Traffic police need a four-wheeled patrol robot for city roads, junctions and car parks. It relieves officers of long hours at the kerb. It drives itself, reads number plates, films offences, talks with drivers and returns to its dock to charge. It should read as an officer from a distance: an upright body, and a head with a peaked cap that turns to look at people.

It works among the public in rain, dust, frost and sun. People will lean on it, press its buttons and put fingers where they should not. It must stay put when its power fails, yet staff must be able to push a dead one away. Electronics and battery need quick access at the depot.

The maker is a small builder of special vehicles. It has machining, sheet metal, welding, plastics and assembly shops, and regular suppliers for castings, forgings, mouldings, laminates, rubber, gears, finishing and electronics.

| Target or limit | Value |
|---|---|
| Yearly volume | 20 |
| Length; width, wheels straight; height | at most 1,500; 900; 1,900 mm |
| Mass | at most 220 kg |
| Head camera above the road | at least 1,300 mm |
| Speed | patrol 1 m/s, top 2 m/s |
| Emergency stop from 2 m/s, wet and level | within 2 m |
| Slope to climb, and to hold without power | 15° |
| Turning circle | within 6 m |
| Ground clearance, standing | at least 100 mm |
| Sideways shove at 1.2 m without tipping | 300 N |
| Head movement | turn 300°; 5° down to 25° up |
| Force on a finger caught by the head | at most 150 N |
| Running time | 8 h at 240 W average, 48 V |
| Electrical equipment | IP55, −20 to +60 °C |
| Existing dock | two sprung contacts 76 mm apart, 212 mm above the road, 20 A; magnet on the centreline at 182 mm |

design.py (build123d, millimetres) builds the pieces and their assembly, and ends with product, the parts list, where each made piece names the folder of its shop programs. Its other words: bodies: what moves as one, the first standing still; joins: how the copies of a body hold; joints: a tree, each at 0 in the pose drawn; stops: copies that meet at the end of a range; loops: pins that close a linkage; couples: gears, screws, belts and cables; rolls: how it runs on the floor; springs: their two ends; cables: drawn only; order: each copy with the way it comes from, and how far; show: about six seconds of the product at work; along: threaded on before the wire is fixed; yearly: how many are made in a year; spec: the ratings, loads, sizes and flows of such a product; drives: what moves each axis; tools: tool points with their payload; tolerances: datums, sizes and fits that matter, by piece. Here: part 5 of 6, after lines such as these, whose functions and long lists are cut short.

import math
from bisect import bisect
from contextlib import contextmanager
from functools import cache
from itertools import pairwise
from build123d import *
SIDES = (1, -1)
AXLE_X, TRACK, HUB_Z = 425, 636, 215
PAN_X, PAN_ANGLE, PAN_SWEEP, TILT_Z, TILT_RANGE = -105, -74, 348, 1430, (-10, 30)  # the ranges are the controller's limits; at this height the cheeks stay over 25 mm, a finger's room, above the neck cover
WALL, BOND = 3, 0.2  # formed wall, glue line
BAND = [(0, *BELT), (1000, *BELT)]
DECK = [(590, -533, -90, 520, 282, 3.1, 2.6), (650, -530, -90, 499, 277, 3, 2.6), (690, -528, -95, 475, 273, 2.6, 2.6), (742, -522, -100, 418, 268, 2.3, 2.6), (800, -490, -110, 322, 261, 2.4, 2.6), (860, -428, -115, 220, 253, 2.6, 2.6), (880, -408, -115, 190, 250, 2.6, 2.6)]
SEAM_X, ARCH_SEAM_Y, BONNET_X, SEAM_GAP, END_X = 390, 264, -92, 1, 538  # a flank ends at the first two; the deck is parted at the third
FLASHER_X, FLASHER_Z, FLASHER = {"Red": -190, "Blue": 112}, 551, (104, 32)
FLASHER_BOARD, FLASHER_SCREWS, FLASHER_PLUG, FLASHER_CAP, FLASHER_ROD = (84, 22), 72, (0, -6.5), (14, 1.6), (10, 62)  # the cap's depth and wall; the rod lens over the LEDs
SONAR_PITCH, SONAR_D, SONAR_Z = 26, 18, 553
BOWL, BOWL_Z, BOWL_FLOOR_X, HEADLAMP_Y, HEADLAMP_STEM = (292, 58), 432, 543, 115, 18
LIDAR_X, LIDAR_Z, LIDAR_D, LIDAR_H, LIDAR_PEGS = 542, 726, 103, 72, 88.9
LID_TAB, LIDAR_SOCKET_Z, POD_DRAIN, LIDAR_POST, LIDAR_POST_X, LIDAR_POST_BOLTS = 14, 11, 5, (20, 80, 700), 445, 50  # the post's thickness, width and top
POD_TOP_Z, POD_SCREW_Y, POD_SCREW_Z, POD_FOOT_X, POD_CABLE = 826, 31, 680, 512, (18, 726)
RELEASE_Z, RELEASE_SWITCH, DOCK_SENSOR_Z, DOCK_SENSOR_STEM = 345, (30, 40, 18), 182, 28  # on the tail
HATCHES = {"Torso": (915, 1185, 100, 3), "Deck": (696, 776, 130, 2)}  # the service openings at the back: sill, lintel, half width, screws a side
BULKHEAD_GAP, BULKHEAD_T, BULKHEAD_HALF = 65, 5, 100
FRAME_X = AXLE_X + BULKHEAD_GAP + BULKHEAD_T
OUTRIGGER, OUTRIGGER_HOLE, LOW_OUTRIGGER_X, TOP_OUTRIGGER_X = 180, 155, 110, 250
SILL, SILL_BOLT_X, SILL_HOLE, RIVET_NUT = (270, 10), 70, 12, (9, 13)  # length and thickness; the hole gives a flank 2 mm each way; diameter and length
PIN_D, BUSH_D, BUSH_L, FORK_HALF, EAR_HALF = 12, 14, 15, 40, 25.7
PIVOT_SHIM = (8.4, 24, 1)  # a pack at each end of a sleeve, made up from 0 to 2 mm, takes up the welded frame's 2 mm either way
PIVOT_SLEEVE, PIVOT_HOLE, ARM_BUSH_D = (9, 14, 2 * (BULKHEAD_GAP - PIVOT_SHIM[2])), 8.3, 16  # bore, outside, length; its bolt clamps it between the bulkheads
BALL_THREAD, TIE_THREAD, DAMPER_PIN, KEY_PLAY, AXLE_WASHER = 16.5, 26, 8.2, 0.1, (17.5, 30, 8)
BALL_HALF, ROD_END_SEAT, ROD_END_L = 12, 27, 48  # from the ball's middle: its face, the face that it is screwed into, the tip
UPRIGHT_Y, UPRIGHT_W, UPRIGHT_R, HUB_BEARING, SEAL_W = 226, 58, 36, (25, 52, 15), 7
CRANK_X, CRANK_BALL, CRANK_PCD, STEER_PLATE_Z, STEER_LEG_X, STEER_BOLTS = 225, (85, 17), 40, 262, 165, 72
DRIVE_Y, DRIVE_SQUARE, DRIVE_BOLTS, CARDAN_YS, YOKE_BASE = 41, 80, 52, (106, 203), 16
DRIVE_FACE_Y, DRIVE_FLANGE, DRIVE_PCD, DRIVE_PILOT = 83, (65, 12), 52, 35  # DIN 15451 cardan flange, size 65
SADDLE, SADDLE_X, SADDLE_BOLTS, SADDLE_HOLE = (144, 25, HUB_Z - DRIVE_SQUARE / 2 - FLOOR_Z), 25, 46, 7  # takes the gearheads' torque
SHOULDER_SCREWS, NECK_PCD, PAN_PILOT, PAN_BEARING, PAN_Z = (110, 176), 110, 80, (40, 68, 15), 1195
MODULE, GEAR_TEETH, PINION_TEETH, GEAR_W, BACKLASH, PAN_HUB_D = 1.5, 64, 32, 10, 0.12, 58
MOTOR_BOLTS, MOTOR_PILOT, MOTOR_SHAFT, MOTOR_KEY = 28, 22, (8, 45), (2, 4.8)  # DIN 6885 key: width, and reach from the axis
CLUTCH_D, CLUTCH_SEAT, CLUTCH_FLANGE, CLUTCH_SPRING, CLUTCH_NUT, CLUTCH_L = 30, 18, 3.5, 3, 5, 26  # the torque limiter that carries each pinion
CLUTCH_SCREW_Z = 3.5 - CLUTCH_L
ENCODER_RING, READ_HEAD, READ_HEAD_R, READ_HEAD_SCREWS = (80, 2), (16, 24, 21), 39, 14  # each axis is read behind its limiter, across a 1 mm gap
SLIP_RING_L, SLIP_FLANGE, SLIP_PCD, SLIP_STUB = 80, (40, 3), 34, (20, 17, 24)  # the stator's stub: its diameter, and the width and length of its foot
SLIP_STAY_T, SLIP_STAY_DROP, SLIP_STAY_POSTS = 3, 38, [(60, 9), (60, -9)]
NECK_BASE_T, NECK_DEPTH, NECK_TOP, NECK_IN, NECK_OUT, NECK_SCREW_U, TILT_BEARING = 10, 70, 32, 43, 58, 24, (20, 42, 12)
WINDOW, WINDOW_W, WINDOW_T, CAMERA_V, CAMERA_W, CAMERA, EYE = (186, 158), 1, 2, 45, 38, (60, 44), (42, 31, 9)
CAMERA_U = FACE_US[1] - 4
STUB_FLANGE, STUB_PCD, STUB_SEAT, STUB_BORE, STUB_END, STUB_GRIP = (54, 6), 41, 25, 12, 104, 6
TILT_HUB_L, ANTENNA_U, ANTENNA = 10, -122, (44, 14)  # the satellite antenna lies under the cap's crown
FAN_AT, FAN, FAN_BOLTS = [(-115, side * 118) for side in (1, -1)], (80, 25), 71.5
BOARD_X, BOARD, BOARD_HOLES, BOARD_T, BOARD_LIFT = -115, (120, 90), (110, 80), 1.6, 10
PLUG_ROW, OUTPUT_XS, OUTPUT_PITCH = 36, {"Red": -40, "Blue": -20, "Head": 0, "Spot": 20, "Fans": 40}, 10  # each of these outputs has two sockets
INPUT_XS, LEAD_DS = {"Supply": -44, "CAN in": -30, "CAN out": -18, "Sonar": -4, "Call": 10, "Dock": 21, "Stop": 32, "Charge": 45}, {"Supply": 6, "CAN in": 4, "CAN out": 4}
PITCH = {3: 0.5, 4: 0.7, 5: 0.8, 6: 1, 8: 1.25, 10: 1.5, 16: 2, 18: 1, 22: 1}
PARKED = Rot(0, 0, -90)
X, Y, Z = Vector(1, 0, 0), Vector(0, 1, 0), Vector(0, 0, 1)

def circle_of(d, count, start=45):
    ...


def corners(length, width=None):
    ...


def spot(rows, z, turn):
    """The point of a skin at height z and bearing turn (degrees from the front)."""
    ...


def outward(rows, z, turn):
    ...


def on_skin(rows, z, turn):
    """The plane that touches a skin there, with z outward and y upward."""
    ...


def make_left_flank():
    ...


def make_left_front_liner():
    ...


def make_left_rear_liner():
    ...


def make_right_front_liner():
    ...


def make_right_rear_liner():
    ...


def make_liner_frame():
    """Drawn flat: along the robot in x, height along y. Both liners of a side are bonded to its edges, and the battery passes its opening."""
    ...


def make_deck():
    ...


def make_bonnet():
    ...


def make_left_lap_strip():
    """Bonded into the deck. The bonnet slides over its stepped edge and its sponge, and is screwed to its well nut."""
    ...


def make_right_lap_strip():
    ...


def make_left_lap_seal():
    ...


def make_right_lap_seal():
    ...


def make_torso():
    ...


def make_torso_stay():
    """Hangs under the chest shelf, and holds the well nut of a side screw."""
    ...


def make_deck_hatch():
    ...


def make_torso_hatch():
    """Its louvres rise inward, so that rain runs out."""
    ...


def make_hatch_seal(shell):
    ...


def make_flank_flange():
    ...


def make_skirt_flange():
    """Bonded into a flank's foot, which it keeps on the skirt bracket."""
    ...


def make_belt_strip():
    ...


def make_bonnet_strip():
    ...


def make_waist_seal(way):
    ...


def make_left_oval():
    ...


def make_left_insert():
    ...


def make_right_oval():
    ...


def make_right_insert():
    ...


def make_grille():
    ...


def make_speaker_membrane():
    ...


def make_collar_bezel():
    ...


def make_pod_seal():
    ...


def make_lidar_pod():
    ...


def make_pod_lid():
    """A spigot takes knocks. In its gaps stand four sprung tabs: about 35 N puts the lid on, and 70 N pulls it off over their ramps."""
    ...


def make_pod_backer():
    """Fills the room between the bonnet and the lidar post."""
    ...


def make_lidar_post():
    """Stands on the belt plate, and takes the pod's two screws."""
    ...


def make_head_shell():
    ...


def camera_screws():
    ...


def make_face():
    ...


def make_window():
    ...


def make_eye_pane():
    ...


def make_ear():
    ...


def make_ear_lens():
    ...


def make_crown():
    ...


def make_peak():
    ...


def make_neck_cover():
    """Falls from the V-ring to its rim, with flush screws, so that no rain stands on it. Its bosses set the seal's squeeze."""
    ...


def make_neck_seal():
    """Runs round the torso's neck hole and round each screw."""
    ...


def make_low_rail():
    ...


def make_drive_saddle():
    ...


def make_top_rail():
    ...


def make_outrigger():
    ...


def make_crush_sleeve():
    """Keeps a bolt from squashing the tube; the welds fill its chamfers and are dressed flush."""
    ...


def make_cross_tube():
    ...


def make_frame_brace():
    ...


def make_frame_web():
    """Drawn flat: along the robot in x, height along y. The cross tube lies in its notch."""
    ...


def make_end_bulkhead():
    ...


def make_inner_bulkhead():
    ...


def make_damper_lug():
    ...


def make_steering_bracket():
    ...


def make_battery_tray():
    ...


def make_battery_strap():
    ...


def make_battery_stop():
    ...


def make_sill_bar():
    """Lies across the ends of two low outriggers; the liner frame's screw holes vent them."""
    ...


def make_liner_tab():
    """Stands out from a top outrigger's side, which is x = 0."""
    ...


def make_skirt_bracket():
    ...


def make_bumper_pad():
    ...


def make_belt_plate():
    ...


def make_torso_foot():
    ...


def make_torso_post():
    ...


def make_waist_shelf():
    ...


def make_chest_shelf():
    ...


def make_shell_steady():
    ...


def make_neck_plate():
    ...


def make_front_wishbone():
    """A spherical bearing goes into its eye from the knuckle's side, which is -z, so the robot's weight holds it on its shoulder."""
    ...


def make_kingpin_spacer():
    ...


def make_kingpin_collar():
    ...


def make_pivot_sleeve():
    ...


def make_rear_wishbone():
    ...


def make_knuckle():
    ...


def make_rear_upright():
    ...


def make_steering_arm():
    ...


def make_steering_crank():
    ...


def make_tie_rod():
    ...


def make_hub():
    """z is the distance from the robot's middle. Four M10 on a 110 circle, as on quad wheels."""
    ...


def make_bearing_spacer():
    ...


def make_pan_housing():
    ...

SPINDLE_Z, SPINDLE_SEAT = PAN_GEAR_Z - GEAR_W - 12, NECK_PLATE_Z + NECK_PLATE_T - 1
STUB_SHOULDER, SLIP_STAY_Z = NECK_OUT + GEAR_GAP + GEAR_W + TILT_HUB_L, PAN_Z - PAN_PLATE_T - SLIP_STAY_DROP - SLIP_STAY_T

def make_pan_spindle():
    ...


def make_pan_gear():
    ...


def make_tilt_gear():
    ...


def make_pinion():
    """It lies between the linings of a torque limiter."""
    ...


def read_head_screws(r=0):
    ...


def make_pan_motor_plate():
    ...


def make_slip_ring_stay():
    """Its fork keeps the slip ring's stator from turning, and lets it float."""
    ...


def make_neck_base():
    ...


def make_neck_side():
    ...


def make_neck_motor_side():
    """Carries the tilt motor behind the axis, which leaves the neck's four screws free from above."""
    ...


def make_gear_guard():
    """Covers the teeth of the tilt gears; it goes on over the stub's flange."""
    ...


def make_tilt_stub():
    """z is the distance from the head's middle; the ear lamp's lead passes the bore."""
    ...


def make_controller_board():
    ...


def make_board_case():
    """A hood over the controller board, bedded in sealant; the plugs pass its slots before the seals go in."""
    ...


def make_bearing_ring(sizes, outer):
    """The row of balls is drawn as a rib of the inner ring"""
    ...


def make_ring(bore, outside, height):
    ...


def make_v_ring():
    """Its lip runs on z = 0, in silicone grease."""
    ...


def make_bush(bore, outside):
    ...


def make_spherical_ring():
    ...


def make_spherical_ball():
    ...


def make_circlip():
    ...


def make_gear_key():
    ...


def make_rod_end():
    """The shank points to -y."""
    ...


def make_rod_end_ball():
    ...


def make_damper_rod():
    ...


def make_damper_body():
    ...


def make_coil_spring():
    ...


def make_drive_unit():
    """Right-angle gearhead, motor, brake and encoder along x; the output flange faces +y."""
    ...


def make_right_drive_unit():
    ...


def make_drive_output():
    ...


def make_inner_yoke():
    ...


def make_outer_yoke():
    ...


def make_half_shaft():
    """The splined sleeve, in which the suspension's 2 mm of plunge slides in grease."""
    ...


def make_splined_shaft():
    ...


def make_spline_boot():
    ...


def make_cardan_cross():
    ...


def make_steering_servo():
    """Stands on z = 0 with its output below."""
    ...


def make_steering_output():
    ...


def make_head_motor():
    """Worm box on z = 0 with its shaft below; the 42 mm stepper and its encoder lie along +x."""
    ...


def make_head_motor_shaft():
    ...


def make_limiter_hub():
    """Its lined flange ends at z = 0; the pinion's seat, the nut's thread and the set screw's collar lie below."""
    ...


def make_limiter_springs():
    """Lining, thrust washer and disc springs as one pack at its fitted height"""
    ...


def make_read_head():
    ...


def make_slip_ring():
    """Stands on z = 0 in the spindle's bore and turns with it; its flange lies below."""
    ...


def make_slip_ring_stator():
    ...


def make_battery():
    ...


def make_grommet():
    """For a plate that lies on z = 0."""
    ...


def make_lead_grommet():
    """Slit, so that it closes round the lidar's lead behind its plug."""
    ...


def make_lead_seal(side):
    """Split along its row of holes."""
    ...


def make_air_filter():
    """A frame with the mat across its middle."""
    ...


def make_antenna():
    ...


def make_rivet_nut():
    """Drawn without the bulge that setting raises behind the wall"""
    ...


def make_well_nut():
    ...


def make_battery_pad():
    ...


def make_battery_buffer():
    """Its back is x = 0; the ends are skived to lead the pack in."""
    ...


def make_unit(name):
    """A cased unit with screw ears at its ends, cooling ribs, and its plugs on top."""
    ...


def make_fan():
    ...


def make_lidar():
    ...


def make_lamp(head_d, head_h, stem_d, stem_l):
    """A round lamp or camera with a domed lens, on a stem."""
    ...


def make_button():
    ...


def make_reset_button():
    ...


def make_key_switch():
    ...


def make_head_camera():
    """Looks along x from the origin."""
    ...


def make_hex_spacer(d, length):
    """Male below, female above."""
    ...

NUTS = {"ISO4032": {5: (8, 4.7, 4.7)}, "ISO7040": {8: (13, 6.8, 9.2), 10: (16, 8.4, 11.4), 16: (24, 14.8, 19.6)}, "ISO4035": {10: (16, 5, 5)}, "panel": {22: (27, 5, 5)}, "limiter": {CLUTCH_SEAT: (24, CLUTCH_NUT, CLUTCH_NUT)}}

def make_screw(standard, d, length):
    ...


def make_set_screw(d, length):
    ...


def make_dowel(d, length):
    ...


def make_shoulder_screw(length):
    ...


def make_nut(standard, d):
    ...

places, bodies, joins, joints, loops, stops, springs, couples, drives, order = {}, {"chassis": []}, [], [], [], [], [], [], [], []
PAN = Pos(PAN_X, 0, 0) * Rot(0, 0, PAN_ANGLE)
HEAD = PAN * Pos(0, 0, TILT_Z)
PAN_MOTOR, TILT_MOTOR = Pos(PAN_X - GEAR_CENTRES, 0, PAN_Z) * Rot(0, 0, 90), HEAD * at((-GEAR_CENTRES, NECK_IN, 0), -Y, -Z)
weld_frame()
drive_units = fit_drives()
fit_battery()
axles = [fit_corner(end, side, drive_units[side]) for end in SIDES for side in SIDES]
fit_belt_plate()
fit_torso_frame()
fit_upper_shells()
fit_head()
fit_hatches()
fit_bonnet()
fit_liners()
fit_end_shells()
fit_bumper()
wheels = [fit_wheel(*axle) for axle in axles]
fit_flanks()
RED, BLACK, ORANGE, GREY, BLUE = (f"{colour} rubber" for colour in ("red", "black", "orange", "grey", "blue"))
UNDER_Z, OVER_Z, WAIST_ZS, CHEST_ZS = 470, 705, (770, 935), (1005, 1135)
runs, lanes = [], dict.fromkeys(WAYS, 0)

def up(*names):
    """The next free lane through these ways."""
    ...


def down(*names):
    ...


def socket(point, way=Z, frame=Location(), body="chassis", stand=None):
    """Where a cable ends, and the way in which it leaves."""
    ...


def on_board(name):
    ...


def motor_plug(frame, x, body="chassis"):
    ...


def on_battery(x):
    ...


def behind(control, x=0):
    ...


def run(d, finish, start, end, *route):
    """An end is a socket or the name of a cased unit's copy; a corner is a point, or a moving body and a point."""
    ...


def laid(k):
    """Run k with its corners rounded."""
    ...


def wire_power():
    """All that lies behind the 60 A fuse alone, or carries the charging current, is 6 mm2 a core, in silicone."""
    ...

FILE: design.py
def wire_stop():
    """The relay's contacts feed the contactor's coil, each driver's safe-torque-off inputs and brake terminal, and the head's motors."""
    across = lambda x, y: (x, y, OVER_Z)
    for d in (5, 4):  # behind the 4 A fuse, and the head's motors behind the 2 A fuse
        run(d, RED, "Branch fuses-1", "Safety relay-1")
    switch = socket((0, RELEASE_SWITCH[1], -RELEASE_SWITCH[2] / 2), Y, places["Release switch"][0], stand=UNDER_Z - RELEASE_Z - RELEASE_SWITCH[1])
    run(4, GREY, switch, "Safety relay-1", *up("tail"), across(-270, -58), across(40, -58))  # in series with the stop button, in both channels
    for control, y in (("Stop button", -40), ("Reset button", -46)):
        run(4, GREY, behind(control), "Safety relay-1", across(-270, y), across(40, y))
    run(4, GREY, "Safety relay-1", "Brake resistor-1", across(40, -135))  # the resistor's thermal switch lies in series with the contactor's coil
    run(4, GREY, "Brake resistor-1", "Contactor-1", across(-270, -135))
    run(5, ORANGE, "Safety relay-1", "Servo driver-1", across(60, 135))
    run(5, ORANGE, "Safety relay-1", "Servo driver-2", across(60, -135))
    run(4, ORANGE, "Safety relay-1", "Servo driver-3")
    run(5, RED, "Safety relay-1", motor_plug(PAN_MOTOR, 56), *up("waist", "chest"), (-120, 50, CHEST_ZS[1] + 10), (-240, 56, CHEST_ZS[1] + 10))
    run(3, GREY, "Safety relay-1", on_board("Stop"), across(40, -34))
    for side in SIDES:  # Bowden cables free the brakes of a robot that has no power
        run(5, BLACK, behind("Brake release", -4 * side), socket((232 - AXLE_X + 7, side * DRIVE_Y, HUB_Z + DRIVE_SQUARE / 2 + 8), stand=85), (-AXLE_X, side * 10, RELEASE_Z + 5), (-240, side * 18, RELEASE_Z + 5))


def wire_signals():
    run(4, BLUE, on_board("CAN in"), "Main computer-1", *up("back"))
    run(4, BLUE, on_board("CAN out"), "Servo driver-1", (-70, 135, OVER_Z - 35))
    run(4, BLUE, "Servo driver-1", "Servo driver-2", (40, -135, OVER_Z - 35))
    run(4, BLUE, "Servo driver-2", "Servo driver-3")
    run(4, BLUE, "Servo driver-3", on_battery(14), *down("servo"))
    run(4, GREY, "Inertial unit-1", "Main computer-1", (-230, 20, WAIST_ZS[1] + 20))
    run(5, BLUE, "Main computer-1", "Ethernet switch-1", *up("chest"), (-90, -60, CHEST_ZS[1]))
    for unit in ("Image computer-1", "Router-1"):
        run(5, BLUE, unit, "Ethernet switch-1")
    run(3, GREY, "Image computer-1", "Amplifier-1")
    for k in (1, 2):
        run(3, BLACK, f"Loudspeaker-{k}", "Amplifier-1", *up("chest")[1:], (-150, 20 * k, CHEST_ZS[1]))
    lead = on_skin(DECK, POD_CABLE[1], 0)
    run(5, BLACK, socket((8 - LIDAR_D / 2, 0, LIDAR_SOCKET_Z), -X, places["Lidar"][0], stand=49), "Lidar interface-1", lead.origin - lead.z_dir * 40)
    run(5, BLUE, "Lidar interface-1", "Ethernet switch-1", *up("waist", "chest"), (-90, -70, CHEST_ZS[1]))
    run(3, BLACK, socket((0, 0, -14), -Z, places["Drop camera"][0], stand=18), "Main computer-1", (FRAME_X + 60, 0, 525), *up("front", "waist"))
    for place in places["Body camera"]:
        run(3, BLACK, socket((0, 0, -22), -Z, place, stand=25), "Image computer-1", (place.position.X - 30, place.position.Y / 2, CHEST_ZS[1] - 5))
    for place in places["Microphone"]:
        run(3, GREY, socket((0, 0, -16), -Z, place, stand=25), "Image computer-1", (PAN_X + 20, math.copysign(90, place.position.Y), CHEST_ZS[1]))
    run(3, GREY, behind("Call button"), on_board("Call"), (40, -16, OVER_Z))


def wire_lamps():
    for k, place in enumerate(places["Headlamp"], 1):
        run(3, BLACK, socket((0, 0, -HEADLAMP_STEM), -Z, place, stand=12), on_board(f"Head {k}"), *up("front"), (40, 28, OVER_Z))
    run(3, BLACK, socket((0, 0, -22), -Z, places["Collar lamp"][0]), on_board("Spot 1"), *down("waist", "chest"))
    for k, place in enumerate(places["Fan"], 1):
        side = math.copysign(1, place.position.Y)
        run(3, BLACK, socket((-FAN[0] / 2 + 2, -side * 25, FAN[1]), Z, place, stand=70), on_board(f"Fans {k}"), *down("back"))
    for colour in FLASHER_X:
        for k, place in enumerate(places[f"{colour} flasher board"], 1):
            run(3, BLACK, socket((*FLASHER_PLUG, 0), -Z, place, stand=60), on_board(f"{colour} {k}"), *up("servo"), (40, 6 * k, OVER_Z))
    sensors = sorted(places["Ultrasonic sensor"], key=lambda place: (math.atan2(place.position.Y, place.position.X) - 1) % math.tau)
    probe = lambda place, way: socket((way * SONAR_PITCH / 2, 0, -16), -Z, place, stand=22)
    bearing_of = lambda place: min(range(360), key=lambda turn: (spot(BAND, SONAR_Z, turn) - place.position).length)
    run(3, GREY, probe(sensors[0], -1), on_board("Sonar"), (-TOP_OUTRIGGER_X - 20, 285, UNDER_Z + 55), (TOP_OUTRIGGER_X - 40, 160, UNDER_Z + 50), *up("servo"))
    for one, other in pairwise(sensors):  # one bus round the belt
        start, sweep = bearing_of(one), (bearing_of(other) - bearing_of(one)) % 360
        run(3, GREY, probe(one, 1), probe(other, -1), *[spot(BAND, SONAR_Z, turn) - outward(BAND, SONAR_Z, turn) * 45 for turn in range(start + 12, start + sweep - 8, 12)])


def wire_head():
    """All leads cross the pan axis by the slip ring, and part at a plug above it; the cameras' and the antenna's leave a loop round the tilt axis."""
    neck = lambda u, v, w: ("neck", (HEAD * Pos(u, v, w)).position)
    below = lambda x, y: socket((PAN_X + x, y, SLIP_STAY_Z - 2), -Z, stand=24)
    above = lambda u, v: socket((u, v, SPINDLE_Z + SLIP_RING_L), Z, PAN, "neck", 65)
    run(4, BLUE, "Main computer-1", motor_plug(PAN_MOTOR, 44), *up("chest"), (-120, 40, CHEST_ZS[1] + 10), (-235, 44, CHEST_ZS[1] + 10))
    run(5, BLACK, motor_plug(PAN_MOTOR, 32), below(-5, 3), (-235, 20, CHEST_ZS[1] - 11))
    run(5, BLACK, above(0, 7), motor_plug(TILT_MOTOR, 44, "neck"), neck(8, 21, -44))
    for side, camera in zip(SIDES, places["Head camera"]):
        run(5, BLUE, "Ethernet switch-1", below(3 * side, -4))
        run(5, BLUE, above(7, 3 * side - 3), socket((-6 - CAMERA[0], -side * 16, 0), -X, camera, "head"), neck(-12, 6 * side - 14, -30), neck(-12, 6 * side - 14, CAMERA_W))
    run(3, BLACK, on_board("Spot 2"), "Branch fuses-1", (40, 34, OVER_Z))
    run(3, BLACK, "Branch fuses-1", below(5, 3), *up("waist", "chest"))
    pan_reader, tilt_reader = (socket((0, READ_HEAD[1] / 2, READ_HEAD[2] / 2), Y, place, body, 45) for place, body in zip(places["Encoder read head"], ("chassis", "neck")))
    run(3, GREY, pan_reader, motor_plug(PAN_MOTOR, 62), (-232, 62, CHEST_ZS[1] + 28))
    run(3, GREY, tilt_reader, motor_plug(TILT_MOTOR, 56, "neck"), neck(57, -30, -50), neck(-24, -25, -56))
    for side, lamp in zip(SIDES, places["Ear lamp"]):
        run(3, BLACK, above(-6, 2 * side - 4), socket((0, 4.4, 2), Vector(0, -0.05, -1), lamp, "head", 88), neck(0, 2 * side - 4, 0))
    run(3, GREY, "Inertial unit-1", below(0, 5), (-230, 30, WAIST_ZS[1] + 40), *up("chest"))
    run(3, GREY, above(-7, 3), socket((ANTENNA[0] / 2, 0, 7), X, places["Satellite antenna"][0], "head", 45), neck(-22, -8, -20), neck(-22, -8, 50))


wire_power()
wire_stop()
wire_signals()
wire_lamps()
wire_head()
cables = [laid(k) for k in range(len(runs))]

# ======== Pieces
MADE = {  # material and finish: pieces
    ("ASA", "white paint"): ["Nose shell", "Tail shell", "Left flank", "Right flank", "Deck", "Bonnet", "Left front liner", "Left rear liner", "Right front liner", "Right rear liner"],
    ("ASA", "#dfe96a paint"): ["Torso"],
    ("ASA", "white plastic"): ["Nose flange", "Tail flange", "Flank flange", "Skirt flange", "Liner frame"],
    ("PA12", "#303236 paint"): ["Left oval", "Right oval", "Grille"],
    ("PA12", "white paint"): ["Left insert", "Right insert", "Camera wedge", "Lidar pod", "Pod lid", "Head shell", "Crown", "Deck hatch", "Left sonar seat", "Right sonar seat"],
    ("PA12", "black paint"): ["Collar bezel", "Lamp bowl", "Face", "Peak", "Neck cover"],
    ("resin", "#c0281e plastic"): ["Red lens"],
    ("resin", "#1f86d0 plastic"): ["Blue lens"],
    ("PA12", "white plastic"): ["Pod backer", "Board case", "Flasher cap", "Left lap strip", "Right lap strip", "Torso stay"],
    ("PA12", "black plastic"): ["Gear guard"],
    ("acetal (POM)", "black plastic"): ["Contact block"],
    ("copper", "nickel"): ["Contact plate"],
    ("acrylic", "#1b1d21 plastic"): ["Window"],
    ("PA12", "#23292b paint"): ["Ear"],
    ("resin", "#e2f5f1 plastic"): ["Ear lens"],
    ("PA12", "#dfe96a paint"): ["Torso hatch"],
    ("acrylic", "clear"): ["Eye pane"],
    ("mild steel S235", "black paint"): ["Low rail", "Top rail", "Outrigger", "Crush sleeve", "Drive saddle", "Skirt bracket", "Cross tube", "End bulkhead", "Inner bulkhead", "Damper lug", "Steering bracket", "Battery tray", "Battery strap", "Bumper pad", "Bumper foot", "Bumper loop", "Bumper bar",
                                         "Frame brace", "Frame web", "Battery stop", "Sill bar", "Liner tab"],
    ("aluminium 5052-H32", "aluminium"): ["Belt plate", "Belly plate", "Shell steady", "Torso foot", "Waist shelf", "Chest shelf", "Neck plate", "Pan motor plate", "Slip ring stay"],
    ("aluminium 6063-T6", "aluminium"): ["Torso post"],
    ("aluminium 6061-T6", "black paint"): ["Front wishbone", "Rear wishbone", "Knuckle", "Rear upright", "Neck base", "Neck side", "Neck motor side"],
    ("aluminium 6061-T6", "aluminium"): ["Pan housing", "Hub cap", "Lidar post"],
    ("structural steel S355", "nickel"): ["Pivot sleeve"],
    ("structural steel S355", "zinc steel"): ["Steering arm", "Steering crank"],
    ("steel C45", "zinc steel"): ["Tie rod", "Hub"],
    ("steel C45", "blackened steel"): ["Bearing spacer"],
    ("aluminium A356", "aluminium"): ["Rim"],
    ("spring steel", "black paint"): ["Coil spring"],
    ("stainless steel 303", "stainless steel"): ["Pan spindle", "Tilt stub", "Pinion"],
    ("alloy steel 42CrMo4", "zinc steel"): ["Kingpin spacer", "Kingpin collar"],
    ("brass C360", "brass"): ["Pan gear", "Tilt gear"],
    ("FR4", "green"): ["Red flasher board", "Blue flasher board", "Controller board"],
}
STANDARDS = {"Cap screw": "ISO4762", "Button screw": "ISO7380", "Hex bolt": "ISO4017", "Tapping screw": "TAPPING", "Set screw": "ISO4026", "Lock nut": "ISO7040", "Thin nut": "ISO4035",
             "Dowel": "ISO2338", "Contact screw": "ISO10642", "Contact nut": "ISO4032"}


def standard_of(name):
    kind, _, size = name.split(",")[0].rpartition(" ")
    return STANDARDS.get(kind), size


def fastener(name):
    standard, size = standard_of(name)
    sizes = [float(n) for n in size.lstrip("M").split("x")]
    plain = {"ISO4026": make_set_screw, "ISO2338": make_dowel}
    return plain[standard](*sizes) if standard in plain else make_nut(standard, *sizes) if standard in NUTS else make_screw(standard, *sizes)


def thread(male, d, start, way, length, pitch=None):
    return {"male": male, "d": d, "pitch": pitch or PITCH[d], "from": list(start), "to": list(Vector(start) + way * length)}


def bought(name, grams, finish="steel", material="steel", threads=None, **more):
    return {"bought": name, "grams": grams, "finish": finish, "material": material, **({"threads": threads} if threads else {}), **more}


def cased(name, grams, finish="#26282c paint"):
    return bought(name, grams, finish, "aluminium")


def spacer_threads(d, length):
    return [thread(True, d, (0, 0, 0), -Z, d), thread(False, d, (0, 0, length), -Z, min(length - 3, 14))]


DRIVE = "brushless servo motor 48 V 600 W 3000 rpm with encoder, 4 N m spring brake with hand release, and 32:1 right-angle planetary gearbox"
STEERING = "servo motor 48 V 200 W with absolute encoder and 100:1 planetary gearbox, flange output"
HEAD_MOTOR = "NEMA 17 stepper 24 V with 30:1 worm gearbox, keyed shaft and built-in CAN driver with an input for the axis encoder"
LIMITER = "friction torque limiter 0.5 to 5 N m, 8 mm keyed bore"
SHAFT, DAMPER, ROD_END = "telescopic cardan half shaft with sealed needle crosses and booted spline, DIN 65 flange and 16 mm keyed end", "coil-over damper 190 mm with bump and rebound buffers", "heat-treated 42CrMo4 rod end M10 with misalignment spacers"
SLIP_RING, BALL_JOINT = "capsule slip ring 28 mm, two 100 Mbit Ethernet channels and twelve 2 A ways", "sealed spherical plain bearing GE15-FW-2RS 15 x 30 x 16"
BEARINGS = {"Hub": (6205, HUB_BEARING, (85, 45)), "Tilt": (6004, TILT_BEARING, (45, 24)), "Pan": (6008, PAN_BEARING, (125, 65))}  # number, sizes, grams of the outer and the inner ring
BOUGHT = {
    "Tyre": bought("tubeless turf tyre 17 x 6.00-8", 3900, "black rubber", "rubber NR"),
    "Belt strip": bought("EPDM edge trim 15 mm, 1.5 m", 200, "black rubber", "rubber EPDM"), "Bonnet strip": bought("EPDM edge trim 15 mm, 1.9 m", 250, "black rubber", "rubber EPDM"),
    **{f"{hand} lap seal": bought(f"EPDM sponge tape 9 wide for the {hand.lower()} lap, 0.32 m", 2, "black rubber", "rubber EPDM") for hand in ("Left", "Right")},
    "Bonnet seal": bought("EPDM sponge tape 18 wide with slip coat, 0.93 m", 15, "black rubber", "rubber EPDM"), "Pod seal": bought("EPDM sponge gasket 82 x 20", 1, "black rubber", "rubber EPDM"),
    "Neck seal": bought("EPDM sponge gasket 146 x 234, adhesive on both faces", 7, "black rubber", "rubber EPDM"), "Battery buffer": bought("solid EPDM strip 30 x 6, self-adhesive, 0.44 m", 90, "black rubber", "rubber EPDM"),
    "Sealing screw M6x16": bought("countersunk socket screw M6 x 16 with sealing coat under the head and locking patch", 4, "blackened steel", "stainless steel 304", [thread(True, 6, (0, 0, -4), -Z, 12)]),
    "Flange bolt M8x16": bought("DIN 6921 flange bolt M8 x 16, class 10.9, with locking patch", 14, "zinc steel", threads=[thread(True, 8, (0, 0, 0), -Z, 16)]),
    "Pivot shim": bought("shim washer pack 8.4 x 24 in steps of 0.1, 1 mm nominal", 3, "stainless steel", "stainless steel 304"),

    "Limiter hub": bought(f"hub of a {LIMITER}", 55, "zinc steel", threads=[thread(True, CLUTCH_SEAT, (0, 0, -GEAR_W), -Z, CLUTCH_SPRING + CLUTCH_NUT + 1), thread(False, 4, (0, CLUTCH_SEAT / 2 - 1, CLUTCH_SCREW_Z), -Y, 4)]),
    "Limiter springs": bought(f"pressure pack of a {LIMITER}", 8, "blackened steel"),
    "Limiter nut": bought(f"self-locking setting nut of a {LIMITER}", 10, "zinc steel", threads=[thread(False, CLUTCH_SEAT, (0, 0, 0), Z, CLUTCH_NUT)]),
    **{f"{axis} encoder ring": bought(f"magnetic ring {bore} x 80 for an absolute encoder", grams, "blackened steel", "stainless steel 430") for axis, bore, grams in (("Pan", PAN_HUB_D, 30), ("Tilt", STUB_SEAT, 60))},
    "Encoder read head": bought("potted read head of an absolute magnetic encoder 5 V", 15, "black plastic", "aluminium", [thread(False, 4, (x, y, 0), Z, 9) for x, y in read_head_screws()]),
    "Release switch": bought("sealed clip-on switch block with two positively opening contacts 24 V 3 A", 30, "black plastic", "PA6"),
    **{f"{shell} hatch seal": bought(f"EPDM sponge gasket for the {shell.lower()} hatch", 6, "black rubber", "rubber EPDM") for shell in HATCHES},
    "Grommet": bought("EPDM oval grommet 24 x 100", 8, "black rubber", "rubber EPDM"), "Speaker membrane": bought("waterproof acoustic cloth 160 x 72, self-adhesive", 2, "black plastic", "fabric"),
    "Well nut": bought("EPDM well nut M5 with brass insert", 2, "black rubber", "rubber EPDM", [thread(False, 5, (0, 0, -7), -Z, 7)]),
    "Rivet nut": bought("rivet nut M6, reduced head", 4, "zinc steel", threads=[thread(False, 6, (0, 0, 0), -Z, RIVET_NUT[1])]),
    "Tyre valve": bought("snap-in tyre valve TR412", 8, "black rubber", "rubber EPDM"),
    "Waist seal": bought("EPDM sponge tape 18 wide, 0.98 m", 15, "black rubber", "rubber EPDM"), "Battery pad": bought("EPDM sponge tape 30 wide, 0.38 m", 10, "black rubber", "rubber EPDM"),
    **{f"{side} drive unit": bought(DRIVE, 7600, "dark grey paint", "aluminium", [thread(False, 8, (-BULKHEAD_GAP, y, z), X, 16) for y, z in corners(DRIVE_BOLTS)]
                                    + [thread(False, 6, (SADDLE_X, way * SADDLE_BOLTS / 2, -DRIVE_SQUARE / 2), Z, 12) for way in SIDES]) for side in ("Left", "Right")},
    **{f"{side} drive output": bought(DRIVE, 300, threads=[thread(False, 6, (x, y, DRIVE_FACE_Y), -Z, DRIVE_FLANGE[1]) for x, y in circle_of(DRIVE_PCD, 4)]) for side in ("Left", "Right")},
    "Steering servo": bought(STEERING, 3600, "dark grey paint", "aluminium"),
    "Steering output": bought(STEERING, 420, threads=[thread(False, 6, (x, y, 0), Z, 9) for x, y in circle_of(CRANK_PCD, 4)]),
    "Head motor": bought(HEAD_MOTOR, 620, "black paint", "aluminium", [thread(False, 4, (x, y, 0), Z, 9) for x, y in corners(MOTOR_BOLTS)]),
    "Head motor shaft": bought(HEAD_MOTOR, 30),
    "Inner yoke": bought(SHAFT, 230), "Cardan cross": bought(SHAFT, 55), "Half shaft": bought(SHAFT, 240), "Splined shaft": bought(SHAFT, 250), "Spline boot": bought(SHAFT, 5, "black rubber", "rubber NBR"),
    "Outer yoke": bought(SHAFT, 250, threads=[thread(True, 16, (0, 0, UPRIGHT_Y + 100), -Z, 25)]),
    "Damper body": bought(DAMPER, 260, "#1450b4 paint", "aluminium"), "Damper rod": bought(DAMPER, 200, "chrome"),
    "Rod end": bought(ROD_END, 50, "zinc steel", "alloy steel 42CrMo4", [thread(True, 10, (0, -ROD_END_L, 0), Y, 30)]), "Rod end ball": bought(ROD_END, 22, "chrome"),
    "Pivot bush": bought("flanged plain bush 12 x 14 x 16", 1, "#e8dc9a plastic", "acetal (POM)"),
    "Wishbone bush": bought("flanged plain bush 14 x 16 x 16", 1, "#e8dc9a plastic", "acetal (POM)"),
    "Spherical bearing": bought(BALL_JOINT, 22), "Spherical bearing ball": bought(BALL_JOINT, 28, "chrome"), "Circlip": bought("inverted-lug internal circlip JV 30 x 1.2", 2, "blackened steel", "spring steel", flexible=True),
    "Gear key": bought("DIN 6885 parallel key A 5 x 5 x 16", 3), "Slip ring": bought(SLIP_RING, 90, "black plastic", "aluminium"), "Slip ring stator": bought(SLIP_RING, 40, "aluminium", "aluminium"),
    "Wheel bolt M10x25": bought("DIN 6921 flange bolt M10 x 25, class 10.9, with locking patch", 30, "zinc steel", threads=[thread(True, 10, (0, 0, 0), -Z, 25)]),  # tightened to 45 N m
    "Upright screw": bought("ISO 7379 shoulder screw 12 x 80, M10", 96, "zinc steel", threads=[thread(True, 10, (0, 0, -2 * FORK_HALF), -Z, 16)]),
    **{f"{name} bearing {part} ring": bought(f"sealed ball bearing {number}-2RS {' x '.join(map(str, sizes))}", grams) for name, (number, sizes, masses) in BEARINGS.items() for part, grams in zip(("outer", "inner"), masses)},
    "Hub seal": bought("shaft seal 32 x 52 x 7", 14, "black rubber", "rubber NBR"), "V-ring": bought("V-ring seal VA-60", 6, "black rubber", "rubber NBR"),
    "Axle washer": bought("DIN 7989 thick washer 17.5 x 30 x 8", 29, "zinc steel"),
    **{f"Flange screw M6x{length}": bought(f"ISO 7380-2 flanged button screw M6 x {length} with locking patch", 5, "stainless steel", "stainless steel 304", [thread(True, 6, (0, 0, 0), -Z, length)]) for length in (10, 16)},
    "Board spacer": bought("hex spacer M3 x 10, male and female", 2, "brass", "brass", spacer_threads(3, BOARD_LIFT)),
    "Stay post": bought("hex spacer M4 x 38, male and female", 11, "brass", "brass", spacer_threads(4, SLIP_STAY_DROP)),
    "Cable lug": bought("crimp ring lug M5, 6 mm2", 2, "tin", "copper"), "Air filter": bought("washable filter cassette 452 x 76 with G3 foam mat", 90, "black plastic", "PP"),
    "Lead grommet": bought("slit EPDM grommet 18 for a 5 mm lead", 2, "black rubber", "rubber EPDM"),
    **{f"{row} seal": bought(f"split EPDM cable entry seal 104 x 14 for {count} leads", 10, "black rubber", "rubber EPDM") for row, count in (("Output", 2 * len(OUTPUT_XS)), ("Input", len(INPUT_XS)))},
    "Shell stay": bought("hex spacer M5 x 40, male and female", 16, "stainless steel", "stainless steel 304", spacer_threads(5, END_X - WALL - FRAME_X)),
    "Tripod screw": bought("button screw 1/4-20 x 1/2", 4, "stainless steel", "stainless steel 304", [thread(True, 6.35, (0, 0, 0), -Z, 12.7, 1.27)]),
    "Battery": cased("self-heating LiFePO4 battery 48 V 50 Ah for -20 C, with protection board that wakes on charge voltage, thermistor, thermostat, thermal fuse, CAN port and on-off input", 26000, "#27457a paint"),
    "Servo driver": cased("servo driver 48 V 40 A with CAN, two safe-torque-off inputs and a brake output with its own feed", 750),
    "Converter 24 V": cased("DC-DC converter 48 V to 24 V 10 A", 520, "aluminium"), "Converter 12 V": cased("DC-DC converter 48 V to 12 V 10 A", 340, "aluminium"),
    "Safety relay": bought("two-channel safety relay 24 V with manual reset, five 6 A safety contacts and a signal contact", 210, "yellow plastic", "PA6"), "Contactor": bought("contactor 48 V 100 A with precharge, 24 V coil", 420, "black plastic", "PA6"),
    "Fuse box": bought("fuse box with 60 A main fuse, three branch fuses and isolator", 520, "black plastic", "PA6"),
    "Branch fuses": bought("sealed blade fuse block 32 V with six separate ways: 5, 4, 2, 5, 2 and 1 A", 140, "black plastic", "PA6"),
    "Charge relay": bought("DC relay module 60 V 30 A with 48 V coil and normally closed 12 V hold-off input", 130, "black plastic", "PA6"), "Charge diode": cased("ideal blocking diode module 100 V 40 A", 70, "aluminium"),
    "Brake chopper": cased("brake chopper for a 48 V bus, 60 V threshold, 25 A", 220), "Brake resistor": cased("aluminium-housed brake resistor 3.3 ohm, rated 200 W, with thermal switch", 450, "aluminium"),
    "Main computer": cased("fanless computer 24 V 45 W", 1500), "Image computer": cased("image processor and recorder 24 V 30 W", 1000),
    "Inertial unit": cased("inertial and satellite positioning unit 12 V", 80, "orange paint"), "Router": bought("4G and Wi-Fi router 12 V with antennas", 260, "grey plastic", "ABS"),
    "Ethernet switch": cased("Ethernet switch 8 ports 12 V with step-up IEEE 802.3af power over Ethernet", 260), "Amplifier": cased("audio amplifier 12 V 2 x 20 W", 170),
    "Loudspeaker": bought("boxed loudspeaker 20 W 4 ohm", 520, "black plastic", "ABS"), "Fan": bought("fan 80 x 25, 12 V 2 W", 85, "black plastic", "PBT-GF30"),
    "Lidar": bought("16-line lidar 12 V 8 W", 830, "#141a5c plastic", "aluminium", [thread(False, 6.35, (0, 0, 0), Z, 9, 1.27)]),
    "Lidar interface": cased("lidar interface box 12 V with Ethernet port", 110), "Satellite antenna": bought("satellite antenna with receiver 5 V, serial, self-adhesive", 40, "black plastic", "PC"),
    "Microphone": bought("weatherproof panel microphone", 8, "#55595e plastic", "aluminium"),
    "Dock sensor": bought("magnetic reed sensor M10", 12, "black plastic", "PA6", [thread(True, 10, (0, 0, 0), -Z, DOCK_SENSOR_STEM)]),
    **{name: bought(kind, grams, finish, "zinc", [thread(True, 22, (0, 0, 0), -Z, 16)]) for name, kind, grams, finish in (
        ("Key switch", "key switch 22 mm", 80, "chrome"), ("Reset button", "push button 22 mm, flat head", 50, "#1f86d0 plastic"), ("Brake release", "lockable pull handle 22 mm for two Bowden cables", 160, "black plastic"))},
    "Ultrasonic sensor": bought("twin ultrasonic sensor 12 V", 22, "white plastic", "ABS"), "Drop camera": bought("depth camera 5 V 2 W, USB", 45, "black plastic", "PC"),
    "Head camera": bought("network zoom camera 4 W, IEEE 802.3af power over Ethernet", 260, "#4a4e55 plastic", "aluminium", [thread(False, 4, (u - CAMERA_U, 0, -CAMERA[1] / 2), Z, 8) for u, _ in camera_screws()[:2]]),
    "Body camera": bought("wide-angle camera 12 V 1 W", 30, "#55595e plastic", "aluminium"), "Collar lamp": bought("LED spot lamp 12 V 3 W", 35, "white plastic", "aluminium"),
    "Headlamp": bought("LED headlamp 12 V 5 W", 70, "#3a3c40 plastic", "aluminium", [thread(True, 10, (0, 0, 0), -Z, HEADLAMP_STEM)]), "Ear lamp": bought("LED ring 12 V 0.5 W", 4, "white plastic", "PC"),
    **{name: bought(f"{kind} 22 mm, mushroom head", 60, finish, "PA6", [thread(True, 22, (0, 0, 0), -Z, 16)]) for name, kind, finish in (("Call button", "push button", "#f2c318 plastic"), ("Stop button", "emergency stop button", "#c0281e plastic"))},
    "Button nut": bought("panel nut M22 x 1", 4, "black plastic", "PA6", [thread(False, 22, (0, 0, 0), Z, 5)]),
}
pieces = {name: {"folder": name.lower().replace(" ", "_"), "material": material, "finish": finish} for (material, finish), names in MADE.items() for name in names}
pieces |= BOUGHT
for name in places:
    standard, size = standard_of(name)
    if standard:  # class 10.9 or 12.9 in zinc flake from M6 up, A2 below
        pieces[name] = {"bought": f"{standard} {size}", "finish": "zinc steel" if float(size.lstrip("M").split("x")[0]) >= 6 else "stainless steel"}
        if name.startswith("Contact"):
            pieces[name] |= {"finish": "brass", "material": "brass"}

if __name__ == "__main__":
    assembly = Compound(children=[
        *[PARKED * place * make_low_rail() for place in places["Low rail"]],  # Low rail
        PARKED * places["Drive saddle"][0] * make_drive_saddle(),  # Drive saddle-1
        *[PARKED * place * make_inner_bulkhead() for place in places["Inner bulkhead"]],  # Inner bulkhead
        *[PARKED * place * make_end_bulkhead() for place in places["End bulkhead"]],  # End bulkhead
        *[PARKED * place * make_top_rail() for place in places["Top rail"]],  # Top rail
        *[PARKED * place * make_crush_sleeve() for place in places["Crush sleeve"]],  # Crush sleeve
        *[PARKED * place * make_frame_brace() for place in places["Frame brace"]],  # Frame brace
        *[PARKED * place * make_frame_web() for place in places["Frame web"]],  # Frame web
        *[PARKED * place * make_cross_tube() for place in places["Cross tube"]],  # Cross tube
        *[PARKED * place * make_damper_lug() for place in places["Damper lug"]],  # Damper lug
        *[PARKED * place * make_outrigger() for place in places["Outrigger"]],  # Outrigger
        *[PARKED * place * make_sill_bar() for place in places["Sill bar"]],  # Sill bar
        *[PARKED * place * make_liner_tab() for place in places["Liner tab"]],  # Liner tab
        PARKED * places["Steering bracket"][0] * make_steering_bracket(),  # Steering bracket-1
        PARKED * places["Bumper pad"][0] * make_bumper_pad(),  # Bumper pad-1
        *[PARKED * place * make_rivet_nut() for place in places["Rivet nut"]],  # Rivet nut
        PARKED * places["Left drive unit"][0] * make_drive_unit(),  # Left drive unit-1
        PARKED * places["Left drive output"][0] * make_drive_output(),  # Left drive output-1
        PARKED * places["Right drive unit"][0] * make_right_drive_unit(),  # Right drive unit-1
        PARKED * places["Right drive output"][0] * make_drive_output(),  # Right drive output-1
        *[PARKED * place * fastener("Cap screw M6x30, thread lock") for place in places["Cap screw M6x30, thread lock"]],  # Cap screw M6x30, thread lock
        *[PARKED * place * fastener("Cap screw M8x20, thread lock") for place in places["Cap screw M8x20, thread lock"]],  # Cap screw M8x20, thread lock
        PARKED * places["Steering servo"][0] * make_steering_servo(),  # Steering servo-1
        PARKED * places["Steering output"][0] * make_steering_output(),  # Steering output-1
        *[PARKED * place * fastener("Cap screw M8x30") for place in places["Cap screw M8x30"]],  # Cap screw M8x30
        *[PARKED * place * fastener("Lock nut M8") for place in places["Lock nut M8"]],  # Lock nut M8
        PARKED * places["Steering crank"][0] * make_steering_crank(),  # Steering crank-1
        *[PARKED * place * fastener("Cap screw M6x18, thread lock") for place in places["Cap screw M6x18, thread lock"]],  # Cap screw M6x18, thread lock
        PARKED * places["Battery tray"][0] * make_battery_tray(),  # Battery tray-1
        *[PARKED * place * make_battery_buffer() for place in places["Battery buffer"]],  # Battery buffer
        *[PARKED * place * fastener("Hex bolt M8x45") for place in places["Hex bolt M8x45"]],  # Hex bolt M8x45
        PARKED * places["Battery stop"][0] * make_battery_stop(),  # Battery stop-1
        *[PARKED * place * make_screw("ISO7380-2", 6, 16) for place in places["Flange screw M6x16"]],  # Flange screw M6x16
        PARKED * places["Battery"][0] * make_battery(),  # Battery-1
        *[PARKED * place * make_battery_strap() for place in places["Battery strap"]],  # Battery strap
        *[PARKED * place * make_battery_pad() for place in places["Battery pad"]],  # Battery pad
        *[PARKED * place * make_front_wishbone() for place in places["Front wishbone"]],  # Front wishbone
        *[PARKED * place * make_bush(PIVOT_SLEEVE[1], ARM_BUSH_D) for place in places["Wishbone bush"]],  # Wishbone bush
        *[PARKED * place * make_spherical_ring() for place in places["Spherical bearing"]],  # Spherical bearing
        *[PARKED * place * make_spherical_ball() for place in places["Spherical bearing ball"]],  # Spherical bearing ball
        *[PARKED * place * make_circlip() for place in places["Circlip"]],  # Circlip
        *[PARKED * place * make_kingpin_spacer() for place in places["Kingpin spacer"]],  # Kingpin spacer
        *[PARKED * place * make_kingpin_collar() for place in places["Kingpin collar"]],  # Kingpin collar
        *[PARKED * place * make_pivot_sleeve() for place in places["Pivot sleeve"]],  # Pivot sleeve
        *[PARKED * place * make_ring(*PIVOT_SHIM) for place in places["Pivot shim"]],  # Pivot shim
        *[PARKED * place * fastener("Cap screw M8x160") for place in places["Cap screw M8x160"]],  # Cap screw M8x160
        *[PARKED * place * make_knuckle() for place in places["Knuckle"]],  # Knuckle
        *[PARKED * place * make_bearing_ring(HUB_BEARING, True) for place in places["Hub bearing outer ring"]],  # Hub bearing outer ring
        *[PARKED * place * make_bearing_ring(HUB_BEARING, False) for place in places["Hub bearing inner ring"]],  # Hub bearing inner ring
        *[PARKED * place * make_bearing_spacer() for place in places["Bearing spacer"]],  # Bearing spacer
        *[PARKED * place * make_ring(31.4, HUB_BEARING[1] + 0.3, SEAL_W) for place in places["Hub seal"]],  # Hub seal
        *[PARKED * place * fastener("Dowel 6x18") for place in places["Dowel 6x18"]],  # Dowel 6x18
        *[PARKED * place * make_steering_arm() for place in places["Steering arm"]],  # Steering arm
        *[PARKED * place * fastener("Cap screw M8x25, thread lock") for place in places["Cap screw M8x25, thread lock"]],  # Cap screw M8x25, thread lock
        *[PARKED * place * make_hub() for place in places["Hub"]],  # Hub
        *[PARKED * place * make_ring(*AXLE_WASHER) for place in places["Axle washer"]],  # Axle washer
        *[PARKED * place * fastener("Hex bolt M16x110") for place in places["Hex bolt M16x110"]],  # Hex bolt M16x110
        *[PARKED * place * fastener("Lock nut M16") for place in places["Lock nut M16"]],  # Lock nut M16
        *[PARKED * place * fastener("Cap screw M10x45, thread lock") for place in places["Cap screw M10x45, thread lock"]],  # Cap screw M10x45, thread lock
        *[PARKED * place * make_tie_rod() for place in places["Tie rod"]],  # Tie rod
        *[PARKED * place * fastener("Thin nut M10") for place in places["Thin nut M10"]],  # Thin nut M10
        *[PARKED * place * make_rod_end() for place in places["Rod end"]],  # Rod end
        *[PARKED * place * make_rod_end_ball() for place in places["Rod end ball"]],  # Rod end ball
        *[PARKED * place * fastener("Cap screw M10x35, thread lock") for place in places["Cap screw M10x35, thread lock"]],  # Cap screw M10x35, thread lock
        *[PARKED * place * make_damper_body() for place in places["Damper body"]],  # Damper body
        *[PARKED * place * make_damper_rod() for place in places["Damper rod"]],  # Damper rod
        *[PARKED * place * make_coil_spring() for place in places["Coil spring"]],  # Coil spring
        *[PARKED * place * fastener("Cap screw M8x60") for place in places["Cap screw M8x60"]],  # Cap screw M8x60
        *[PARKED * place * fastener("Cap screw M8x50") for place in places["Cap screw M8x50"]],  # Cap screw M8x50
        *[PARKED * place * make_rear_wishbone() for place in places["Rear wishbone"]],  # Rear wishbone
        *[PARKED * place * make_inner_yoke() for place in places["Inner yoke"]],  # Inner yoke
        *[PARKED * place * make_cardan_cross() for place in places["Cardan cross"]],  # Cardan cross
        *[PARKED * place * make_half_shaft() for place in places["Half shaft"]],  # Half shaft
        *[PARKED * place * make_spline_boot() for place in places["Spline boot"]],  # Spline boot
        *[PARKED * place * make_splined_shaft() for place in places["Splined shaft"]],  # Splined shaft
        *[PARKED * place * make_outer_yoke() for place in places["Outer yoke"]],  # Outer yoke
        *[PARKED * place * make_rear_upright() for place in places["Rear upright"]],  # Rear upright
        *[PARKED * place * make_bush(PIN_D, BUSH_D) for place in places["Pivot bush"]],  # Pivot bush
        *[PARKED * place * make_shoulder_screw(2 * FORK_HALF) for place in places["Upright screw"]],  # Upright screw
        *[PARKED * place * fastener("Lock nut M10") for place in places["Lock nut M10"]],  # Lock nut M10
        PARKED * places["Belt plate"][0] * make_belt_plate(),  # Belt plate-1
        PARKED * places["Lidar post"][0] * make_lidar_post(),  # Lidar post-1
        *[PARKED * place * fastener("Button screw M8x20, nylon patch") for place in places["Button screw M8x20, nylon patch"]],  # Button screw M8x20, nylon patch
        *[PARKED * place * make_grommet() for place in places["Grommet"]],  # Grommet
        *[PARKED * place * make_air_filter() for place in places["Air filter"]],  # Air filter
        *[PARKED * place * fastener("Button screw M4x16, nylon patch") for place in places["Button screw M4x16, nylon patch"]],  # Button screw M4x16, nylon patch
        *[PARKED * place * fastener("Cap screw M6x14, thread lock") for place in places["Cap screw M6x14, thread lock"]],  # Cap screw M6x14, thread lock
        *[PARKED * place * fastener("Hex bolt M8x50") for place in places["Hex bolt M8x50"]],  # Hex bolt M8x50
        *[PARKED * place * make_unit("Servo driver") for place in places["Servo driver"]],  # Servo driver
        *[PARKED * place * fastener("Button screw M4x8, nylon patch") for place in places["Button screw M4x8, nylon patch"]],  # Button screw M4x8, nylon patch
        PARKED * places["Converter 24 V"][0] * make_unit("Converter 24 V"),  # Converter 24 V-1
        PARKED * places["Converter 12 V"][0] * make_unit("Converter 12 V"),  # Converter 12 V-1
        PARKED * places["Safety relay"][0] * make_unit("Safety relay"),  # Safety relay-1
        PARKED * places["Lidar interface"][0] * make_unit("Lidar interface"),  # Lidar interface-1
        PARKED * places["Contactor"][0] * make_unit("Contactor"),  # Contactor-1
        PARKED * places["Fuse box"][0] * make_unit("Fuse box"),  # Fuse box-1
        PARKED * places["Branch fuses"][0] * make_unit("Branch fuses"),  # Branch fuses-1
        PARKED * places["Brake chopper"][0] * make_unit("Brake chopper"),  # Brake chopper-1
        PARKED * places["Brake resistor"][0] * make_unit("Brake resistor"),  # Brake resistor-1
        PARKED * places["Charge relay"][0] * make_unit("Charge relay"),  # Charge relay-1
        PARKED * places["Charge diode"][0] * make_unit("Charge diode"),  # Charge diode-1
        *[PARKED * place * make_hex_spacer(3, BOARD_LIFT) for place in places["Board spacer"]],  # Board spacer
        PARKED * places["Controller board"][0] * make_controller_board(),  # Controller board-1
        *[PARKED * place * fastener("Cap screw M3x8") for place in places["Cap screw M3x8"]],  # Cap screw M3x8
        PARKED * places["Board case"][0] * make_board_case(),  # Board case-1
        PARKED * places["Output seal"][0] * make_lead_seal(1),  # Output seal-1
        PARKED * places["Input seal"][0] * make_lead_seal(-1),  # Input seal-1
        *[PARKED * place * make_hex_spacer(5, END_X - WALL - FRAME_X) for place in places["Shell stay"]],  # Shell stay
        *[PARKED * place * make_torso_foot() for place in places["Torso foot"]],  # Torso foot
        *[PARKED * place * make_torso_post() for place in places["Torso post"]],  # Torso post
        PARKED * places["Waist shelf"][0] * make_waist_shelf(),  # Waist shelf-1
        PARKED * places["Chest shelf"][0] * make_chest_shelf(),  # Chest shelf-1
        PARKED * places["Neck plate"][0] * make_neck_plate(),  # Neck plate-1
        *[PARKED * place * fastener("Hex bolt M8x60") for place in places["Hex bolt M8x60"]],  # Hex bolt M8x60
        PARKED * places["Pan housing"][0] * make_pan_housing(),  # Pan housing-1
        *[PARKED * place * make_bearing_ring(PAN_BEARING, True) for place in places["Pan bearing outer ring"]],  # Pan bearing outer ring
        *[PARKED * place * make_bearing_ring(PAN_BEARING, False) for place in places["Pan bearing inner ring"]],  # Pan bearing inner ring
        PARKED * places["Pan spindle"][0] * make_pan_spindle(),  # Pan spindle-1
        *[PARKED * place * fastener("Dowel 3x10") for place in places["Dowel 3x10"]],  # Dowel 3x10
        *[PARKED * place * make_gear_key() for place in places["Gear key"]],  # Gear key
        PARKED * places["Pan motor plate"][0] * make_pan_motor_plate(),  # Pan motor plate-1
        *[PARKED * place * make_head_motor() for place in places["Head motor"]],  # Head motor
        *[PARKED * place * make_head_motor_shaft() for place in places["Head motor shaft"]],  # Head motor shaft
        *[PARKED * place * fastener("Button screw M4x12, nylon patch") for place in places["Button screw M4x12, nylon patch"]],  # Button screw M4x12, nylon patch
        *[PARKED * place * make_pinion() for place in places["Pinion"]],  # Pinion
        *[PARKED * place * make_limiter_hub() for place in places["Limiter hub"]],  # Limiter hub
        *[PARKED * place * make_limiter_springs() for place in places["Limiter springs"]],  # Limiter springs
        *[PARKED * place * make_nut("limiter", CLUTCH_SEAT) for place in places["Limiter nut"]],  # Limiter nut
        *[PARKED * place * fastener("Set screw M4x6, thread lock") for place in places["Set screw M4x6, thread lock"]],  # Set screw M4x6, thread lock
        PARKED * places["Pan gear"][0] * make_pan_gear(),  # Pan gear-1
        PARKED * places["Pan encoder ring"][0] * make_ring(PAN_HUB_D + 0.06, *ENCODER_RING),  # Pan encoder ring-1
        *[PARKED * place * fastener("Set screw M5x8, thread lock") for place in places["Set screw M5x8, thread lock"]],  # Set screw M5x8, thread lock
        PARKED * places["Slip ring"][0] * make_slip_ring(),  # Slip ring-1
        PARKED * places["Slip ring stator"][0] * make_slip_ring_stator(),  # Slip ring stator-1
        *[PARKED * place * make_hex_spacer(4, SLIP_STAY_DROP) for place in places["Stay post"]],  # Stay post
        PARKED * places["Slip ring stay"][0] * make_slip_ring_stay(),  # Slip ring stay-1
        *[PARKED * place * make_read_head() for place in places["Encoder read head"]],  # Encoder read head
        *[PARKED * place * fastener("Button screw M4x10, nylon patch") for place in places["Button screw M4x10, nylon patch"]],  # Button screw M4x10, nylon patch
        *[PARKED * place * fastener("Button screw M6x16, nylon patch") for place in places["Button screw M6x16, nylon patch"]],  # Button screw M6x16, nylon patch
        PARKED * places["Main computer"][0] * make_unit("Main computer"),  # Main computer-1
        PARKED * places["Inertial unit"][0] * make_unit("Inertial unit"),  # Inertial unit-1
        *[PARKED * place * make_unit("Loudspeaker") for place in places["Loudspeaker"]],  # Loudspeaker
        PARKED * places["Image computer"][0] * make_unit("Image computer"),  # Image computer-1
        PARKED * places["Router"][0] * make_unit("Router"),  # Router-1
        PARKED * places["Ethernet switch"][0] * make_unit("Ethernet switch"),  # Ethernet switch-1
        PARKED * places["Amplifier"][0] * make_unit("Amplifier"),  # Amplifier-1
        *[PARKED * place * make_fan() for place in places["Fan"]],  # Fan
        *[PARKED * place * fastener("Cap screw M4x30") for place in places["Cap screw M4x30"]],  # Cap screw M4x30
        PARKED * places["Deck"][0] * make_deck(),  # Deck-1
        PARKED * places["Belt strip"][0] * make_belt_strip(),  # Belt strip-1
        PARKED * places["Left lap strip"][0] * make_left_lap_strip(),  # Left lap strip-1
        PARKED * places["Right lap strip"][0] * make_right_lap_strip(),  # Right lap strip-1
        PARKED * places["Left lap seal"][0] * make_left_lap_seal(),  # Left lap seal-1
        PARKED * places["Right lap seal"][0] * make_right_lap_seal(),  # Right lap seal-1
        PARKED * places["Bonnet"][0] * make_bonnet(),  # Bonnet-1
        PARKED * places["Bonnet strip"][0] * make_bonnet_strip(),  # Bonnet strip-1
        PARKED * places["Bonnet seal"][0] * make_waist_seal(1),  # Bonnet seal-1
        PARKED * places["Pod seal"][0] * make_pod_seal(),  # Pod seal-1
        PARKED * places["Deck hatch seal"][0] * make_hatch_seal("Deck"),  # Deck hatch seal-1
        *[PARKED * place * make_well_nut() for place in places["Well nut"]],  # Well nut
        PARKED * places["Pod backer"][0] * make_pod_backer(),  # Pod backer-1
        PARKED * places["Lead grommet"][0] * make_lead_grommet(),  # Lead grommet-1
        PARKED * places["Lidar pod"][0] * make_lidar_pod(),  # Lidar pod-1
        PARKED * places["Lidar"][0] * make_lidar(),  # Lidar-1
        PARKED * places["Tripod screw"][0] * make_screw("ISO7380", 6.35, 12.7),  # Tripod screw-1
        PARKED * places["Pod lid"][0] * make_pod_lid(),  # Pod lid-1
        PARKED * places["Call button"][0] * make_button(),  # Call button-1
        *[PARKED * place * make_nut("panel", 22) for place in places["Button nut"]],  # Button nut
        PARKED * places["Stop button"][0] * make_button(),  # Stop button-1
        PARKED * places["Key switch"][0] * make_key_switch(),  # Key switch-1
        PARKED * places["Reset button"][0] * make_reset_button(),  # Reset button-1
        *[PARKED * place * fastener("Cap screw M5x60, nylon patch") for place in places["Cap screw M5x60, nylon patch"]],  # Cap screw M5x60, nylon patch
        *[PARKED * place * make_screw("ISO7380-2", 6, 10) for place in places["Flange screw M6x10"]],  # Flange screw M6x10
        PARKED * places["Waist seal"][0] * make_waist_seal(-1),  # Waist seal-1
        *[PARKED * place * make_shell_steady() for place in places["Shell steady"]],  # Shell steady
        *[PARKED * place * make_torso_stay() for place in places["Torso stay"]],  # Torso stay
        PARKED * places["Torso"][0] * make_torso(),  # Torso-1
        PARKED * places["Torso hatch seal"][0] * make_hatch_seal("Torso"),  # Torso hatch seal-1
        PARKED * places["Speaker membrane"][0] * make_speaker_membrane(),  # Speaker membrane-1
        PARKED * places["Grille"][0] * make_grille(),  # Grille-1
        PARKED * places["Collar bezel"][0] * make_collar_bezel(),  # Collar bezel-1
        *[PARKED * place * make_lamp(28, 3, 22, 22) for place in places["Body camera"]],  # Body camera
        PARKED * places["Collar lamp"][0] * make_lamp(40, 4, 22, 22),  # Collar lamp-1
        *[PARKED * place * make_lamp(20, 2, 14, 16) for place in places["Microphone"]],  # Microphone
        PARKED * places["Left oval"][0] * make_left_oval(),  # Left oval-1
        PARKED * places["Left insert"][0] * make_left_insert(),  # Left insert-1
        PARKED * places["Right oval"][0] * make_right_oval(),  # Right oval-1
        PARKED * places["Right insert"][0] * make_right_insert(),  # Right insert-1
        PARKED * places["Neck cover"][0] * make_neck_cover(),  # Neck cover-1
        PARKED * places["Neck seal"][0] * make_neck_seal(),  # Neck seal-1
        *[PARKED * place * make_screw("ISO10642", 6, 16) for place in places["Sealing screw M6x16"]],  # Sealing screw M6x16
        PARKED * places["V-ring"][0] * make_v_ring(),  # V-ring-1
        PARKED * places["Neck base"][0] * make_neck_base(),  # Neck base-1
        PARKED * places["Neck motor side"][0] * make_neck_motor_side(),  # Neck motor side-1
        *[PARKED * place * make_bearing_ring(TILT_BEARING, True) for place in places["Tilt bearing outer ring"]],  # Tilt bearing outer ring
        *[PARKED * place * make_bearing_ring(TILT_BEARING, False) for place in places["Tilt bearing inner ring"]],  # Tilt bearing inner ring
        *[PARKED * place * make_tilt_stub() for place in places["Tilt stub"]],  # Tilt stub
        PARKED * places["Tilt gear"][0] * make_tilt_gear(),  # Tilt gear-1
        PARKED * places["Tilt encoder ring"][0] * make_ring(STUB_SEAT + 0.06, *ENCODER_RING),  # Tilt encoder ring-1
        *[PARKED * place * fastener("Button screw M4x20, nylon patch") for place in places["Button screw M4x20, nylon patch"]],  # Button screw M4x20, nylon patch
        PARKED * places["Gear guard"][0] * make_gear_guard(),  # Gear guard-1
        PARKED * places["Neck side"][0] * make_neck_side(),  # Neck side-1
        *[PARKED * place * fastener("Button screw M5x20, nylon patch") for place in places["Button screw M5x20, nylon patch"]],  # Button screw M5x20, nylon patch
        PARKED * places["Head shell"][0] * make_head_shell(),  # Head shell-1
        *[PARKED * place * make_ring(12, 30, 3) for place in places["Ear lamp"]],  # Ear lamp
        *[PARKED * place * make_ear() for place in places["Ear"]],  # Ear
        *[PARKED * place * make_ear_lens() for place in places["Ear lens"]],  # Ear lens
        PARKED * places["Face"][0] * make_face(),  # Face-1
        *[PARKED * place * make_head_camera() for place in places["Head camera"]],  # Head camera
        PARKED * places["Window"][0] * make_window(),  # Window-1
        *[PARKED * place * make_eye_pane() for place in places["Eye pane"]],  # Eye pane
        *[PARKED * place * fastener("Tapping screw 4.2x13") for place in places["Tapping screw 4.2x13"]],  # Tapping screw 4.2x13
        PARKED * places["Peak"][0] * make_peak(),  # Peak-1
        *[PARKED * place * fastener("Tapping screw 4.2x16") for place in places["Tapping screw 4.2x16"]],  # Tapping screw 4.2x16
        PARKED * places["Satellite antenna"][0] * make_antenna(),  # Satellite antenna-1
        PARKED * places["Crown"][0] * make_crown(),  # Crown-1
        PARKED * places["Torso hatch"][0] * make_torso_hatch(),  # Torso hatch-1
        PARKED * places["Deck hatch"][0] * make_deck_hatch(),  # Deck hatch-1
        *[PARKED * place * make_liner_frame() for place in places["Liner frame"]],  # Liner frame
        PARKED * places["Left front liner"][0] * make_left_front_liner(),  # Left front liner-1
        PARKED * places["Left rear liner"][0] * make_left_rear_liner(),  # Left rear liner-1

        PARKED * places["Right front liner"][0] * make_right_front_liner(),  # Right front liner-1
        PARKED * places["Right rear liner"][0] * make_right_rear_liner(),  # Right rear liner-1
        PARKED * places["Left flank"][0] * make_left_flank(),  # Left flank-1
        *[PARKED * place * make_flank_flange() for place in places["Flank flange"]],  # Flank flange
        *[PARKED * place * make_skirt_bracket() for place in places["Skirt bracket"]],  # Skirt bracket
        *[PARKED * place * make_skirt_flange() for place in places["Skirt flange"]],  # Skirt flange
        *[PARKED * place * make_screw("DIN6921", 8, 16) for place in places["Flange bolt M8x16"]],  # Flange bolt M8x16
